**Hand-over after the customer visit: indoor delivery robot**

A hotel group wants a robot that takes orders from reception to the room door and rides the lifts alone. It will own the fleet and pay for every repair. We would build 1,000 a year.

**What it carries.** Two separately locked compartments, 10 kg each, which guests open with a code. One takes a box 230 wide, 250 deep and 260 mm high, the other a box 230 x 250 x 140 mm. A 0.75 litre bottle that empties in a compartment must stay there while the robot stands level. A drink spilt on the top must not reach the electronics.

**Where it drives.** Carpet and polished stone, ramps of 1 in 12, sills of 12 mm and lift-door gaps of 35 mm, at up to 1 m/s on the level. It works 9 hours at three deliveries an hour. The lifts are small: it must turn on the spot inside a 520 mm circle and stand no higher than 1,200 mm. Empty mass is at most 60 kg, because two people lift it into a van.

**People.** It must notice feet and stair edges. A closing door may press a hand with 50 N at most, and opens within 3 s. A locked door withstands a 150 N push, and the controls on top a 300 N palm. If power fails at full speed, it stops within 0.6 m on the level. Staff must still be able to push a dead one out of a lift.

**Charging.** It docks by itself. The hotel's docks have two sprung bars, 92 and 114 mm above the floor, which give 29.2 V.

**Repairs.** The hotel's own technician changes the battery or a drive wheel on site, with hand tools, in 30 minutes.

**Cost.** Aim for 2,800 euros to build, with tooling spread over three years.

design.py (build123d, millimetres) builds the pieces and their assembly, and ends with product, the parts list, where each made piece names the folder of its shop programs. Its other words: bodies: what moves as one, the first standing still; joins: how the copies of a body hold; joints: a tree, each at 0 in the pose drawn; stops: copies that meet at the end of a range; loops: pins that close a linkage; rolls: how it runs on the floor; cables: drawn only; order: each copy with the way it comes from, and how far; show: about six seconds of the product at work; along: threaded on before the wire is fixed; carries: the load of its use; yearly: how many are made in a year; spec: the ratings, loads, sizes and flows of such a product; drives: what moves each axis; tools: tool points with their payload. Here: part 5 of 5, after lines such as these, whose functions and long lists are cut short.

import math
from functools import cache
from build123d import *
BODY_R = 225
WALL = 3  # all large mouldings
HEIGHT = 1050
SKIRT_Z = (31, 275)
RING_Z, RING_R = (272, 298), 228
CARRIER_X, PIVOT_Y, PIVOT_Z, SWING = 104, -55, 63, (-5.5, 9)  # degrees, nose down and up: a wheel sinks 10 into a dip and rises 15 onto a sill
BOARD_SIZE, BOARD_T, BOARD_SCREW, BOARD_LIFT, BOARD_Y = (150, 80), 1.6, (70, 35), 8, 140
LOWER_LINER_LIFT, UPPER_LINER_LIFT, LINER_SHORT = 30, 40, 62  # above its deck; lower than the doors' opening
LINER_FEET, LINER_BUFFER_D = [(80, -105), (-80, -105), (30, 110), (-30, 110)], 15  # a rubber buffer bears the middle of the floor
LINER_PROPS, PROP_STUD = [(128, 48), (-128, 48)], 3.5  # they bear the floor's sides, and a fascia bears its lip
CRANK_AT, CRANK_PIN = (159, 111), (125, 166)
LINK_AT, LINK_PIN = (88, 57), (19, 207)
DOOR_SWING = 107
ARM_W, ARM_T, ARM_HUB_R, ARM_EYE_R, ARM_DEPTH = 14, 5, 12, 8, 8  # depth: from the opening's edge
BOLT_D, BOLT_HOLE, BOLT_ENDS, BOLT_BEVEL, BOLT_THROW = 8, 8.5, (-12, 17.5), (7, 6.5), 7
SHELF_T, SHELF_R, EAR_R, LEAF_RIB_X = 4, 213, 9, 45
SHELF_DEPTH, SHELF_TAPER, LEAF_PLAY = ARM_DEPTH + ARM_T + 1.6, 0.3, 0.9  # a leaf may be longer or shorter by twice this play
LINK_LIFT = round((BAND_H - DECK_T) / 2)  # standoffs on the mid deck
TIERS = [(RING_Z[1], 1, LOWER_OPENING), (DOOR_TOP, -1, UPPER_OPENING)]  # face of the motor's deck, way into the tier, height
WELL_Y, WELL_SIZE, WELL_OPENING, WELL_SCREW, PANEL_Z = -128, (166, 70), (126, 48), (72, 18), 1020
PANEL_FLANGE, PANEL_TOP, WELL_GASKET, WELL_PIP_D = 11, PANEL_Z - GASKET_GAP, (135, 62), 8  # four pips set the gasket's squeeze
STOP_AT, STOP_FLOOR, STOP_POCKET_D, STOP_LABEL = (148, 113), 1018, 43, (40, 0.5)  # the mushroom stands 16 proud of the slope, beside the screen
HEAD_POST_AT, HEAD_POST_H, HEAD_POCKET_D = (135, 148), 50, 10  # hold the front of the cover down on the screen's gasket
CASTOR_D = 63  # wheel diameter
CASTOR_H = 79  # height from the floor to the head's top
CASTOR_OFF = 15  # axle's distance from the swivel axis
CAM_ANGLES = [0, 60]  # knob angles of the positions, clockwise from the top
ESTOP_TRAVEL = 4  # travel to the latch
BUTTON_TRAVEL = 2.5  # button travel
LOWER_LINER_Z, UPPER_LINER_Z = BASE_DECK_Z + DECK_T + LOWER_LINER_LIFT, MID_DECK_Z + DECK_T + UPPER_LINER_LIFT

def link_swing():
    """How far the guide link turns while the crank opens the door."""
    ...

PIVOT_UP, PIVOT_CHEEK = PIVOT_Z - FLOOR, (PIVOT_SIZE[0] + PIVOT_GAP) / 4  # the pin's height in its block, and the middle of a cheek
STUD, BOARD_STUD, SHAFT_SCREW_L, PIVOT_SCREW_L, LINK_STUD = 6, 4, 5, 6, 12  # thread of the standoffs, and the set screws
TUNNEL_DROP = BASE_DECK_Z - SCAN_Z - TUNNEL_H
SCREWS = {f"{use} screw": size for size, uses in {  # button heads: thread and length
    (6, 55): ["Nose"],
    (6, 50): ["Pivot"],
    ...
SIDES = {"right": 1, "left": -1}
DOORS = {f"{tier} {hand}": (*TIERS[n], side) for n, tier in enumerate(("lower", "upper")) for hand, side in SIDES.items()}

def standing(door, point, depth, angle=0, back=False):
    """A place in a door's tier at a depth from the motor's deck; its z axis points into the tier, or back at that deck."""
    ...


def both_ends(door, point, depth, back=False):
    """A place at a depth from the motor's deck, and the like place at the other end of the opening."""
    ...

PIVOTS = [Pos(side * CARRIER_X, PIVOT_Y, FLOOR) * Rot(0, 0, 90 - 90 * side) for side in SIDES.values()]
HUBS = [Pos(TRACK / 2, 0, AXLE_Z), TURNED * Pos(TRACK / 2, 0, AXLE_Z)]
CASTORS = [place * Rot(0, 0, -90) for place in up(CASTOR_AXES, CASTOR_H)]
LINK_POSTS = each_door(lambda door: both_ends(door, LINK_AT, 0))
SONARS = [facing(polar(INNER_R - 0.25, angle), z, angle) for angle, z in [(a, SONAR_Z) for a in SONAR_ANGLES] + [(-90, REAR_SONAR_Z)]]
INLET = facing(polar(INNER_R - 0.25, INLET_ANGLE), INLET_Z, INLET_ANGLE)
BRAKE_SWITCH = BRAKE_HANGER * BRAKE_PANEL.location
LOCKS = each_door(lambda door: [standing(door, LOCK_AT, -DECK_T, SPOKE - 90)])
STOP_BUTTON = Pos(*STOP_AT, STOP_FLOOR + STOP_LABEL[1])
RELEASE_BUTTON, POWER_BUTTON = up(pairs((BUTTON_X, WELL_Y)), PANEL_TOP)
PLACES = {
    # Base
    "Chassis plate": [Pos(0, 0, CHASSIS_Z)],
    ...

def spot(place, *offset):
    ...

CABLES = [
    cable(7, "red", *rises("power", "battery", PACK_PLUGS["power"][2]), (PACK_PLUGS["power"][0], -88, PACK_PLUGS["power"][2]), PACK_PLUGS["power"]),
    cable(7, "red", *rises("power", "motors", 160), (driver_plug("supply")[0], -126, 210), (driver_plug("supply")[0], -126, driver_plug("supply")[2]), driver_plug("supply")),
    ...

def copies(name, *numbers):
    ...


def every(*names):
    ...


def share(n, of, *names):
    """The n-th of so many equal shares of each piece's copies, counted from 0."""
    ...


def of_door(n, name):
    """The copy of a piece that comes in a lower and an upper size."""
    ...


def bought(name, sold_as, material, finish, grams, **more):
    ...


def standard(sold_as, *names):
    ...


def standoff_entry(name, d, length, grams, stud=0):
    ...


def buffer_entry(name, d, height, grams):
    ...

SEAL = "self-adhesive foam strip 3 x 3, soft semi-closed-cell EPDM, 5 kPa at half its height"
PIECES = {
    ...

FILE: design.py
    **buffer_entry("Lower floor buffer", LINER_BUFFER_D, LOWER_LINER_LIFT, 8),
    **buffer_entry("Upper floor buffer", LINER_BUFFER_D, UPPER_LINER_LIFT, 10),
    **bought("Riser grommet", "slit rubber grommet for five cables, 40 mm hole, 4 mm panel", "rubber", "black rubber", 12),
    **bought("Lead grommet", "rubber grommet for a 16 mm hole, 16 x 10, 4 mm panel", "rubber", "black rubber", 1.5),
    **bought("Lower seal", SEAL, "foam", "black foam", 0.3),
    **bought("Upper seal", SEAL, "foam", "black foam", 0.2),
    **standoff_entry("Board standoff", 3, BOARD_LIFT, 1.7, BOARD_STUD),
    **standoff_entry("Tunnel standoff", 4, TUNNEL_DROP, 10.5, STUD),
    **standoff_entry("Lower liner standoff", 4, LOWER_LINER_LIFT, 9.2),
    **standoff_entry("Upper liner standoff", 4, UPPER_LINER_LIFT, 12.8),
    **standoff_entry("Lower floor post", 4, LOWER_LINER_LIFT, 10.4, PROP_STUD),
    **standoff_entry("Upper floor post", 4, UPPER_LINER_LIFT, 14, PROP_STUD),
    **standoff_entry("Link standoff", 4, LINK_LIFT, 3),
    **standoff_entry("Head post", 4, HEAD_POST_H, 17.5, STUD),
    # Every machine screw, stud and set screw goes in with medium thread locker, but for those that touch plastic.
    **standard("ISO4762 M6x25", "Cap screw"),
    **standard("ISO4762 M6x70", "Post screw"),
    **standard("ISO2338 12x55", "Pivot pin"),
    **standard("ISO2338 4x12", "Pivot dowel"),
    **standard("ISO4026 M4x6", "Pivot set screw"),
    **standard("ISO4026 M4x5", "Shaft set screw"),
    **standard("ISO4026 M4x12", "Link stud"),
    **standard("ISO7089 M4", "Link washer"),
    **standard("NYLON M6", "Thrust washer"),
    **standard("ISO4035 M10", "Castor nut"),
    **standard("ISO4032 M6", "Skid nut"),
    **standard("CLINCH M4", "Bridge nut", "Bracket nut", "Brake bracket nut", "Panel nut"),
    **standard("TAPPING 2.9x19", "Contact screw"),
    **standard("TAPPING 2.9x6.5", "Speaker screw"),
    **{name: {"bought": f"ISO7380 M{d}x{length}"} for name, (d, length) in SCREWS.items()},
}

BODIES, JOINTS, LOOPS, STOPS, DRIVES, JOINS = {"frame": ["Chassis plate-1"]}, [], [], [], [], []


def joint(name, kind, parent, at, axis, **more):
    JOINTS.append({"name": name, "type": kind, "on": parent, "moves": name, "at": list(at), "axis": list(axis), **more})


def join(how, firsts, seconds):
    JOINS.extend([a, b, how] for a, b in zip(firsts, seconds * (len(firsts) // len(seconds))))


for n, hand in enumerate(SIDES):
    carrier, wheel = f"{hand} carrier", f"{hand} wheel"
    BODIES[carrier] = share(n, 2, "Wheel carrier", "Carrier bush", "Axle cap", "Cap screw", "Hub stator", "Hub windings", "Hub encoder", "Hub bearing") + [f"Castor head-{n + 3}"]
    BODIES[wheel] = share(n, 2, "Hub drum", "Hub cap", "Hub magnets", "Hub cover", "Hub tyre")
    joint(carrier, "hinge", "frame", spot(PIVOTS[n], 0, 0, PIVOT_UP), (1, 0, 0), range=list(SWING))
    joint(wheel, "hinge", carrier, HUBS[n].position, (-1, 0, 0))
    STOPS += [{"joint": carrier, "at": at, "between": share(n, 2, "Wheel carrier", buffer)} for at, buffer in zip(SWING, ("Droop buffer", "Carrier buffer"))]
    DRIVES.append({"joint": wheel, "by": [f"Hub stator-{n + 1}", f"Hub drum-{n + 1}"], "rated": 7, "peak": 15, "speed": 564, "brake": False})
    join("press", share(n, 2, "Carrier bush"), [f"Wheel carrier-{n + 1}"])

for n, (castor, holder) in enumerate(zip(CASTORS, ("frame", "frame", "right carrier", "left carrier")), 1):
    BODIES[f"castor {n} swivel"], BODIES[f"castor {n} wheel"] = [f"Castor fork-{n}"], [f"Castor wheel-{n}"]
    joint(f"castor {n} swivel", "hinge", holder, castor.position, (0, 0, 1))
    joint(f"castor {n} wheel", "hinge", f"castor {n} swivel", spot(castor, CASTOR_OFF, 0, CASTOR_D / 2 - CASTOR_H), (-1, 0, 0))

for n, (name, door) in enumerate(DOORS.items()):
    crank, panel, lock, axis = f"{name} door", f"{name} leaf", f"{name} lock", (0, 0, -door[3])
    crank_pins, link_pins = zip(share(n, 4, "Leaf foot pin"), share(n, 4, "Leaf pin"))
    BODIES[crank] = [of_door(n, "door shaft"), *share(n, 4, "Door arm", "Shaft bush", "Clutch hub", "Clutch ring", "Shaft set screw", "Door motor shaft"), *crank_pins]
    BODIES[panel] = [of_door(n, "leaf"), of_door(n, "seal"), *share(n, 4, "Leaf bush", "Thrust washer")]
    BODIES[lock] = [f"Lock bolt-{n + 1}"]
    joint(lock, "slide", "frame", LOCKS[n].position, (0, 0, -door[1]), range=[0, BOLT_THROW], holds_by=share(n, 4, "Lock bolt", "Lock case"))
    joint(crank, "hinge", "frame", standing(door, CRANK_AT, 0).position, axis, range=[0, DOOR_SWING], after={lock: BOLT_THROW})
    joint(panel, "hinge", crank, standing(door, CRANK_PIN, SHELF_DEPTH + SHELF_T / 2).position, axis)
    for k, link in enumerate((f"{name} link", f"{name} far link")):
        BODIES[link] = [*share(2 * n + k, 8, "Guide link", "Link bush"), link_pins[::door[1]][k]]
        joint(link, "hinge", "frame", both_ends(door, LINK_AT, ARM_DEPTH + ARM_T / 2)[k].position, axis)
        LOOPS.append({"between": [link, panel], "at": list(both_ends(door, LINK_PIN, SHELF_DEPTH + SHELF_T / 2)[k].position), "axis": list(axis)})
    STOPS += [{"joint": crank, "at": at, "between": [f"Door arm-{2 * n + 1}", stop]} for at, stop in zip((0, DOOR_SWING), share(n, 4, "Door stop"))]
    # The clutch sets the peak: 31 N at the closing edge, and a hand moves an unlocked door with as much. 150 N on a shut leaf put 160 N on the bolt.
    DRIVES.append({"joint": crank, "by": [f"Door gearbox-{n + 1}", f"Door motor shaft-{n + 1}"], "rated": 1, "peak": 1.5, "speed": 48, "brake": False})
    DRIVES.append({"joint": lock, "by": share(n, 4, "Lock case", "Lock bolt"), "rated": 3, "peak": 5, "speed": 100, "brake": False})
    join("weld", share(n, 4, "Door arm"), [of_door(n, "door shaft")])  # TIG fillets, in a jig
    join("press", share(n, 4, "Shaft bush", "Link bush", "Leaf bush"), [of_door(n, "door shaft"), *share(n, 4, "Guide link")] + 4 * [of_door(n, "leaf")])
    join("glue", [of_door(n, "seal")], [of_door(n, "leaf")])
    join("press", [f"Clutch hub-{n + 1}", of_door(n, "door shaft")], [f"Clutch ring-{n + 1}"])

for name, place, travel, cap, body in (("stop button", STOP_BUTTON, ESTOP_TRAVEL, "Stop button head-1", "Stop button body-1"),
                                       ("release button", RELEASE_BUTTON, BUTTON_TRAVEL, "Release button cap-1", "Release button body-1"),
                                       ("power button", POWER_BUTTON, BUTTON_TRAVEL, "Power button cap-1", "Power button body-1")):
    BODIES[name] = [cap]
    joint(name, "slide", "frame", place.position, (0, 0, -1), range=[0, travel], holds_by=[cap, body])  # held by the spring or latch inside it

BODIES["brake switch"] = ["Brake switch knob-1"]
joint("brake switch", "hinge", "frame", BRAKE_SWITCH.position, -Plane(BRAKE_SWITCH).z_dir, range=CAM_ANGLES, holds_by=["Brake switch knob-1", "Brake switch body-1"])  # by the detent inside it

join("press", copies("Pivot dowel"), ["Chassis plate-1"])
join("press", copies("Brake bracket nut"), ["Brake bracket-1"])
join("snap", ["Brake plug-1"], ["Rear skirt-1"])
join("press", copies("Deck bush"), 2 * ["Base deck-1"] + 2 * ["Top deck-1"])
join("press", copies("Deck pin"), ["Mid deck-1"])
join("press", every("Bridge nut", "Bracket nut", "Panel nut"), [*copies("Battery bridge", 1, 1, 2, 2), *copies("Camera bracket", 1, 1, 2, 2), *copies("Button panel", 1, 1, 1, 1)])
join("snap", copies("Sonar"), 4 * ["Front skirt-1"] + ["Rear skirt-1"])
join("snap", every("Riser grommet", "Lead grommet"), ["Base deck-1", "Mid deck-1", "Top deck-1"] + 2 * ["Base deck-1"] + 2 * ["Top deck-1"])
join("glue", every("Side trim", "Rear trim", "Name plate", "Bumper"), every("Right shell", "Left shell", "Rear strip", "Rear skirt", "Front skirt"))  # adhesive tape
join("glue", every("Battery pad", "Screen gasket", "Well gasket", "Grille membrane"), every("Battery bridge", "Screen glass", "Button panel") + 2 * ["Head cover-1"])
join("crimp", ["Charging socket insert-1"], ["Charging socket shell-1"])  # as it is sold
join("press", ["Charging socket pins-1"], ["Charging socket insert-1"])
join("rests", copies("Bay tray"), every("Lower liner", "Upper liner"))
join("glue", copies("Light ring"), ["LED strip-1"])


# ---------------------------------------------------------------- Order of assembly
ABOVE, BELOW, FRONT, REAR = (0, 0, 1), (0, 0, -1), (0, 1, 0), (0, -1, 0)


def put(names, way=None, travel=30):
    return [{"put": names, **({"from": list(way), "travel": travel} if way else {})}]

def drive_in(names, travel=30):
    """Screws, pins and bushes go in along their own axes; those that point the same way go in one step."""
    ways = {}
    for copy in names:
        name, number = copy.rsplit("-", 1)
        ways.setdefault(tuple(round(v, 4) + 0 for v in Plane(PLACES[name][int(number) - 1]).z_dir), []).append(copy)
    return [step for way, same in ways.items() for step in put(same, way, travel)]


def reach_in(names, travel, way_in):
    """Screws and pins that are brought in level between two decks, and then go along their own axes."""
    return [{"put": step["put"], "path": [[travel * v for v in step["from"]], list(way_in)]} for step in drive_in(names)]


def group(name, steps, way=None, travel=30, path=None):
    """Built aside, then put on as one."""
    return [{"group": name, "steps": steps}] + ([{"put": [f"@{name}"], "path": path}] if path else put([f"@{name}"], way, travel))


def castor_steps(*numbers):
    return put([f"Castor {part}-{n}" for n in numbers for part in ("head", "fork", "wheel")], BELOW)


def wheel_steps(n):
    hub = share(n, 2, "Hub stator", "Hub windings", "Hub encoder", "Hub bearing", "Hub drum", "Hub cap", "Hub magnets", "Hub cover", "Hub tyre")
    steps = put(share(n, 2, "Wheel carrier")) + drive_in(share(n, 2, "Carrier bush")) + put(share(n, 2, "Pivot block"), BELOW, 45)
    steps += put(share(n, 2, "Pivot pin"), (2 * n - 1, 0, 0), 60) + drive_in(share(n, 2, "Pivot set screw")) + castor_steps(n + 3)
    return steps + put(hub, BELOW, 150) + put(share(n, 2, "Axle cap"), BELOW) + drive_in(share(n, 2, "Cap screw"))


def brake_steps():
    steps = put(["Brake bracket-1"]) + drive_in(copies("Brake bracket nut"), 10) + put(every("Brake switch body", "Brake switch terminals"), [round(-v, 4) for v in Plane(BRAKE_SWITCH).z_dir])
    return steps + drive_in(every("Brake switch plate", "Brake switch knob")) + drive_in(copies("Brake switch screw"))


def camera_steps(n):
    return put(share(n, 2, "Camera bracket")) + drive_in(share(n, 2, "Bracket nut"), 10) + drive_in(share(n, 2, "Depth camera")) + drive_in(share(n, 2, "Camera screw"))


def board_steps(n, board):
    return drive_in(share(n, 3, "Board standoff")) + put([board], ABOVE, 40) + drive_in(share(n, 3, "Board screw"))


def contact_steps():
    steps = put(["Contact block-1"]) + drive_in(copies("Charging contact")) + drive_in(copies("Contact screw"))
    for n, side in enumerate(SIDES.values()):
        steps += put(share(n, 2, "Ring terminal", "Terminal sleeve"), (side, 0, 0))
    return steps + drive_in(copies("Terminal screw"))


def link_steps(*numbers):
    """Guide links go onto their posts, each under a washer and a screw."""
    steps = drive_in(copies("Link post", *numbers))
    for n in numbers:
        steps += group(f"link {n}", put([f"Guide link-{n}"]) + drive_in([f"Link bush-{n}"]), [round(v) for v in Plane(LINK_POSTS[n - 1]).z_dir], 20)
    return steps + drive_in(copies("Link washer", *numbers), 12) + drive_in(copies("Link screw", *numbers), 25)


def motor_steps(n):
    """A deck's two door motors, centred by the bushes, with their locks, stops, limit switches and grommets."""
    way = (0, 0, -TIERS[n][1])
    steps = drive_in(share(n, 2, "Deck bush")) + put(share(n, 2, "Door gearbox", "Door motor", "Door motor tags", "Door motor shaft"), way) + put(share(n, 2, "Lock case", "Lock bolt"), way)
    for name in ("Door motor screw", "Lock screw", "Door stop", "Limit switch", "Switch screw", "Lead grommet"):
        steps += drive_in(share(n, 2, name))
    return steps


def crank_steps(n):
    door = list(DOORS.values())[n]
    steps = put([of_door(n, "door shaft")]) + put(share(n, 4, "Door arm")[:1], (0, 0, -door[1])) + put(share(n, 4, "Door arm")[1:], (0, 0, door[1])) + drive_in(share(n, 4, "Shaft bush"))
    return steps + group(f"clutch {n + 1}", put(share(n, 4, "Clutch hub")) + drive_in(share(n, 4, "Clutch ring")), (0, 0, -door[1]))


def fascia_steps():
    """Each slides over the shut arms and links from the front; the lowest is lifted over the lidar's screw heads."""
    steps = [{"put": ["Deck fascia-1"], "path": [[0, 0, 1.8], [0, 100, 0]]}, *put(["Deck fascia-2", *copies("Band fascia")], FRONT, 100)]
    return steps + reach_in(copies("Fascia screw"), 55, (0, 120, 0))


def leaf_steps(n):
    steps = put([of_door(n, "leaf")]) + drive_in(share(n, 4, "Leaf bush"), 12) + put(share(n, 4, "Thrust washer"), ABOVE, 12) + put([of_door(n, "seal")], REAR)
    return group(f"leaf {n + 1}", steps, FRONT, 60) + reach_in(share(n, 4, "Leaf foot pin", "Leaf pin"), 60, (0, -460, 0))


def skirt_steps(name, way, fittings, **swing):
    return [{"group": name.lower(), "steps": put([f"{name}-1"]) + fittings}, {"put": [f"@{name.lower()}"], "path": [[0, 0, -4], [0, 260 * way, 0]], **swing}]


def sonar_steps(*numbers):
    return [step for n in numbers for step in put([f"Sonar-{n}"], [round(-v, 4) for v in Plane(SONARS[n - 1]).z_dir])]


def inlet_steps():
    return put(every("Charging socket shell", "Charging socket insert", "Charging socket pins"), [round(-v, 4) for v in Plane(INLET).z_dir]) + drive_in(["Charging socket nut-1"])


def stop_steps():
    steps = put(["Stop label-1"], ABOVE) + put(every("Stop button body", "Stop button head"), ABOVE, 50)
    return steps + put(["Stop button nut-1"], BELOW, 40) + put(["Stop button contacts-1"], BELOW, 40)


def liner_steps(n, tier):
    """A bay gets its legs and its tray on the bench and slides in from behind."""
    legs = put([f"{tier} liner-1"]) + put(copies(f"{tier} liner standoff"), BELOW) + drive_in(share(n, 2, "Liner screw"), 340) + [{"put": share(n, 2, "Bay tray"), "path": [[0, 0, 3], [0, 380, 0]]}]
    return group(f"{tier.lower()} bay", legs, path=[[0, 0, 1], [0, -460, 0]]) + drive_in(share(n, 2, "Liner foot screw"), 100)


# The harness goes in before the battery, which slides in from behind and is plugged in before the rear skirt goes on
ORDER = [
    *put(["Chassis plate-1"]),
    *drive_in(every("Pivot dowel", "Droop buffer")),
    *[step for n in range(2) for step in group(f"skid {n + 1}", put(share(n, 2, "Skid stud", "Skid base")) + put(share(n, 2, "Skid nut"), ABOVE), BELOW)],
    *group("right wheel", wheel_steps(0), ABOVE, 120), *group("left wheel", wheel_steps(1), ABOVE, 120), *drive_in(copies("Pivot screw"), 60),
    *drive_in(copies("Post screw"), 85), *put(copies("Deck spacer", 1, 2), ABOVE, 70),
    *group("castor deck", [
        *put(["Castor deck-1"]), *[step for n in (1, 2) for step in group(f"castor {n}", castor_steps(n) + put([f"Castor nut-{n}"], ABOVE), BELOW)],
        *put(copies("Base post", 5, 6), ABOVE), *drive_in(copies("Tail screw")), *put(every("Clip band", "Clip liner"), ABOVE), *drive_in(copies("Clip screw")),
        *group("low camera", camera_steps(0), ABOVE, 50), *drive_in(copies("Low bracket screw")), *board_steps(1, "Door board-1"),
    ], ABOVE, 220),
    *put(["Deck spacer-3"], FRONT, 70), *drive_in(copies("Nose screw"), 70), *put(copies("Base post", 1, 2, 3, 4), ABOVE, 230),
    *[step for n, hand in enumerate(SIDES) for step in group(
        f"{hand} bridge", put(share(n, 2, "Battery bridge")) + drive_in(share(n, 2, "Bridge nut"), 10) + put(share(n, 2, "Battery pad"), BELOW), ABOVE, 270)],
    *drive_in(copies("Bridge screw")), *put(["Wheel driver-1"], ABOVE, 80), *drive_in(copies("Driver screw")),
    *group("base deck", [
        *put(["Base deck-1"]), *put(copies("Lower upright"), ABOVE), *drive_in(share(0, 2, "Upright foot screw")),
        *put(copies("Buffer post"), BELOW), *drive_in(copies("Buffer post screw")), *drive_in(copies("Carrier buffer")),
        *put(copies("Light ring"), BELOW), *drive_in(copies("Ring screw")), *put(["LED strip-1"], BELOW),
        *group("brake switch", brake_steps(), BELOW, 90), *drive_in(copies("Brake bracket screw")),
        *motor_steps(0), *drive_in(every("Lower floor buffer", "Lower floor post", "Tunnel standoff") + ["Riser grommet-1"]),
        *put(["Lidar-1"], BELOW, 70), *drive_in(copies("Lidar screw")), *put(["Lidar tunnel-1"], BELOW, 50), *drive_in(copies("Tunnel screw")),
    ], ABOVE, 80),
    *drive_in(copies("Base deck screw")),
    *link_steps(1, 3), *group("lower right crank", crank_steps(0), ABOVE, 400), *group("lower left crank", crank_steps(1), ABOVE, 400),
    *drive_in(share(0, 2, "Shaft set screw"), 20),
    *group("mid deck", [
        *put(["Mid deck-1"]), *drive_in(copies("Deck pin")), *put(copies("Upper upright"), ABOVE), *drive_in(share(1, 2, "Upright foot screw")),
        *drive_in(copies("Link stud")), *drive_in(copies("Link standoff")),
        *drive_in(every("Upper floor buffer", "Upper floor post") + ["Riser grommet-2"]),
    ], ABOVE, 40),
    *drive_in(share(0, 2, "Upright head screw")), *link_steps(2, 4, 6, 8),
    *group("upper right crank", crank_steps(2), ABOVE, 280), *group("upper left crank", crank_steps(3), ABOVE, 280),
    *group("top deck", [
        *put(["Top deck-1"]), *motor_steps(1), *drive_in(["Riser grommet-3", *copies("Head post")]),
        *group("high camera", camera_steps(1), ABOVE), *drive_in(copies("High bracket screw")),
    ], ABOVE, 40),
    *drive_in(share(1, 2, "Upright head screw", "Shaft set screw"), 20), *link_steps(5, 7),
    *fascia_steps(), *put(["Door rail-1"], FRONT, 80), *drive_in(copies("Rail screw")), *[step for n in range(len(DOORS)) for step in leaf_steps(n)],
    *liner_steps(1, "Upper"), *liner_steps(0, "Lower"),
    *board_steps(2, "Door board-2"), *put(every("Computer", "Radio"), ABOVE, 60), *drive_in(every("Computer screw", "Radio screw")),
    *group("screen", put(["Screen stand-1"]) + drive_in(every("Screen case", "Screen glass")) + drive_in(copies("Screen screw")) + drive_in(["Screen gasket-1"]), ABOVE, 70),
    *drive_in(copies("Stand screw")),
    *group("buttons", [
        *put(["Button panel-1"]), *drive_in(copies("Panel nut"), 10), *put(["Well gasket-1"], ABOVE),
        *put(every("Release button body", "Release button cap", "Power button body", "Power button cap"), ABOVE, 50),
        *put(every("Release button nut", "Power button nut"), BELOW, 40),
    ], ABOVE, 70),
    *drive_in(copies("Panel screw")),
    *put(["Battery-1"], REAR, 320),
    *group("hatch", [*put(["Battery hatch-1"]), *group("contacts", contact_steps(), ABOVE), *drive_in(copies("Block screw")), *board_steps(0, "Power board-1")], path=[[0, 0, 20], [0, -160, 0]]),
    *drive_in(copies("Hatch screw")),
    *skirt_steps("Front skirt", 1, sonar_steps(1, 2, 3, 4) + put(["Bumper-1"], FRONT)),
    *skirt_steps("Rear skirt", -1, sonar_steps(5) + inlet_steps() + put(["Name plate-1"], REAR), turn={"at": [0, -BODY_R, SKIRT_Z[1]], "axis": [-1, 0, 0], "angle": 2.5}),  # swung in over the contacts
    *drive_in(copies("Skirt screw")), *put(["Brake plug-1"], [round(v, 4) for v in Plane(BRAKE_SWITCH).z_dir]),
    {"put": ["Rear strip-1"], "path": [[0, 0, 8], [0, -60, 0]]}, *drive_in(copies("Strip screw"), 280),
    *[{"put": [f"{hand.title()} shell-1"], "path": [[0, 0, 8], [260 * side, 0, 0]]} for hand, side in SIDES.items()], *drive_in(copies("Shell screw"), 360),
    *put(["Side trim-1"], (1, 0, 0), 220), *put(["Side trim-2"], (-1, 0, 0), 220), *put(["Rear trim-1"], REAR),
    *group("head", put(["Head cover-1"]) + stop_steps() + put(copies("Grille membrane"), BELOW, 160)
           + put(every("Speaker frame", "Speaker magnet", "Speaker cone", "Speaker terminals"), BELOW, 160) + drive_in(copies("Speaker screw")), ABOVE, 160),
    *drive_in(copies("Head screw")),
]

BAY_LOADS = [(name, z + WALL) for name, z in (("Lower liner-1", LOWER_LINER_Z), ("Upper liner-1", UPPER_LINER_Z))]

product = {
    "name": "Indoor delivery robot",
    "yearly": 1000,
    "pieces": PIECES,
    "bodies": BODIES,
    "joins": JOINS,
    "joints": JOINTS,
    "loops": LOOPS,
    "stops": STOPS,
    "drives": DRIVES,
    "tools": [{"on": name, "at": [0, 0, z], "payload_kg": 10} for name, z in BAY_LOADS],
    "carries": [{"on": [name], "newtons": 100} for name, _ in BAY_LOADS],
    "rolls": {"along": [0, 1, 0], "wheels": [[f"{hand} wheel", f"Hub tyre-{n}"] for n, hand in enumerate(SIDES, 1)] + [[f"castor {n} wheel", f"Castor wheel-{n}"] for n in range(1, 5)]},
    # Battery rail, 25.6 V, 40 A: pack -> power board (shunt). Held for 3 s, the power button switches the pack's output by its own cable.
    # The dock's 29.2 V, 5 A come in through the contacts, a 7.5 A fuse and two diodes; it senses the pack through a resistor across them.
    # A flat or switched-off pack takes the hand charger's 29.2 V, 3 A through the charging socket, a 5 A fuse and a diode.
    # Motor rail, 25.6 V, 20 A fuse, through the stop relay: wheel driver -> each hub motor, with its encoder and Hall sensors, by its wheel cable.
    # Auxiliary rail, 25.6 V, 7.5 A fuse: base feed and trunk -> both door boards.
    # Run rail, 25.6 V, 1 A: auxiliary rail -> stop button -> one H-bridge for each door motor. A door opens again when its current passes 0.19 A (1.2 N m).
    # Armed rail, 25.6 V: run rail -> the base board's switch, which is on while the controller asks for it and the bumper's loop reads 8k2 ->
    # control cable -> precharge, then the stop relay's coil. The same cable reads the motor rail back, which shows a welded contact.
    # 12 V rail, 5 A, from a converter on each door board: locks, limit switches, sonars and light ring in the base (2 A); locks, switches and computer in the head (4.4 A).
    # The computer feeds and reads the lidar, both cameras, the radio, the screen and the speakers by their own cables.
    # CAN: computer -> head's board -> wheel driver -> base's board, whose terminator is switched on. The sonars share the base board's RS485 line.
    # Stop button: one contact opens the run rail, which cuts the wheel and door motors; the other is the head board's stop input, for braking first at 1.5 m/s2.
    # Brake rail: motor rail -> two relays on the power board. Under 18 V, whatever the cause, they drop within 30 ms and short the hub motors' phases
    # by the phase leads and the brake switch: from 1 m/s the robot stops in 0.4 m, and on 5 degrees it creeps at 0.15 m/s.
    # The release button goes to an input of the head's board; the base's board then opens these relays, and the wheels turn freely.
    # Without power the brake switch frees them: six poles open the phase leads, and a seventh opens the bumper's loop, so that the armed rail stays off.
    # Each lock's cable brings its bolt's contact back. A door runs on past its shut switch to the stop, and counts as shut only when that contact closes.
    "cables": CABLES,
    "order": ORDER,
    "show": [
        {"light": True, "seconds": 0.5},
        {"move": {"roll": 400}, "seconds": 1.2},
        {"move": {f"{name} lock": BOLT_THROW for name in DOORS}, "seconds": 0.2},
        {"move": {f"upper {hand} door": DOOR_SWING for hand in SIDES}, "seconds": 1.1},
        {"move": {f"lower {hand} door": DOOR_SWING for hand in SIDES}, "seconds": 1.1},
        {"move": {f"{name} door": 0 for name in DOORS}, "seconds": 1.1},
        {"move": {f"{name} lock": 0 for name in DOORS}, "seconds": 0.2},
        {"move": {"roll": 800}, "seconds": 1.2},
    ],
    "spec": {
        "size": [2 * RING_R, None, HEIGHT],
        "grams": 50000,
        "volts": 25.6,
        "watts": 60,  # on average, at three deliveries an hour
        "run_hours": 9,
        "work": [{"drive": "lower right door", "by": "motor", "out": "lower right link", "travel": round(link_swing()), "newtons": 400, "rated": 1000}],
        "loads": [
            {"on": "Lower leaf-1", "newtons": 150, "way": [0, -1, 0]},
            {"on": "Head cover-1", "newtons": 300, "way": [0, 0, -1], "at": [*STOP_AT, STOP_FLOOR]},
            {"on": "Button panel-1", "newtons": 300, "way": [0, 0, -1], "at": [0, WELL_Y, PANEL_TOP]},
        ],
    },
}
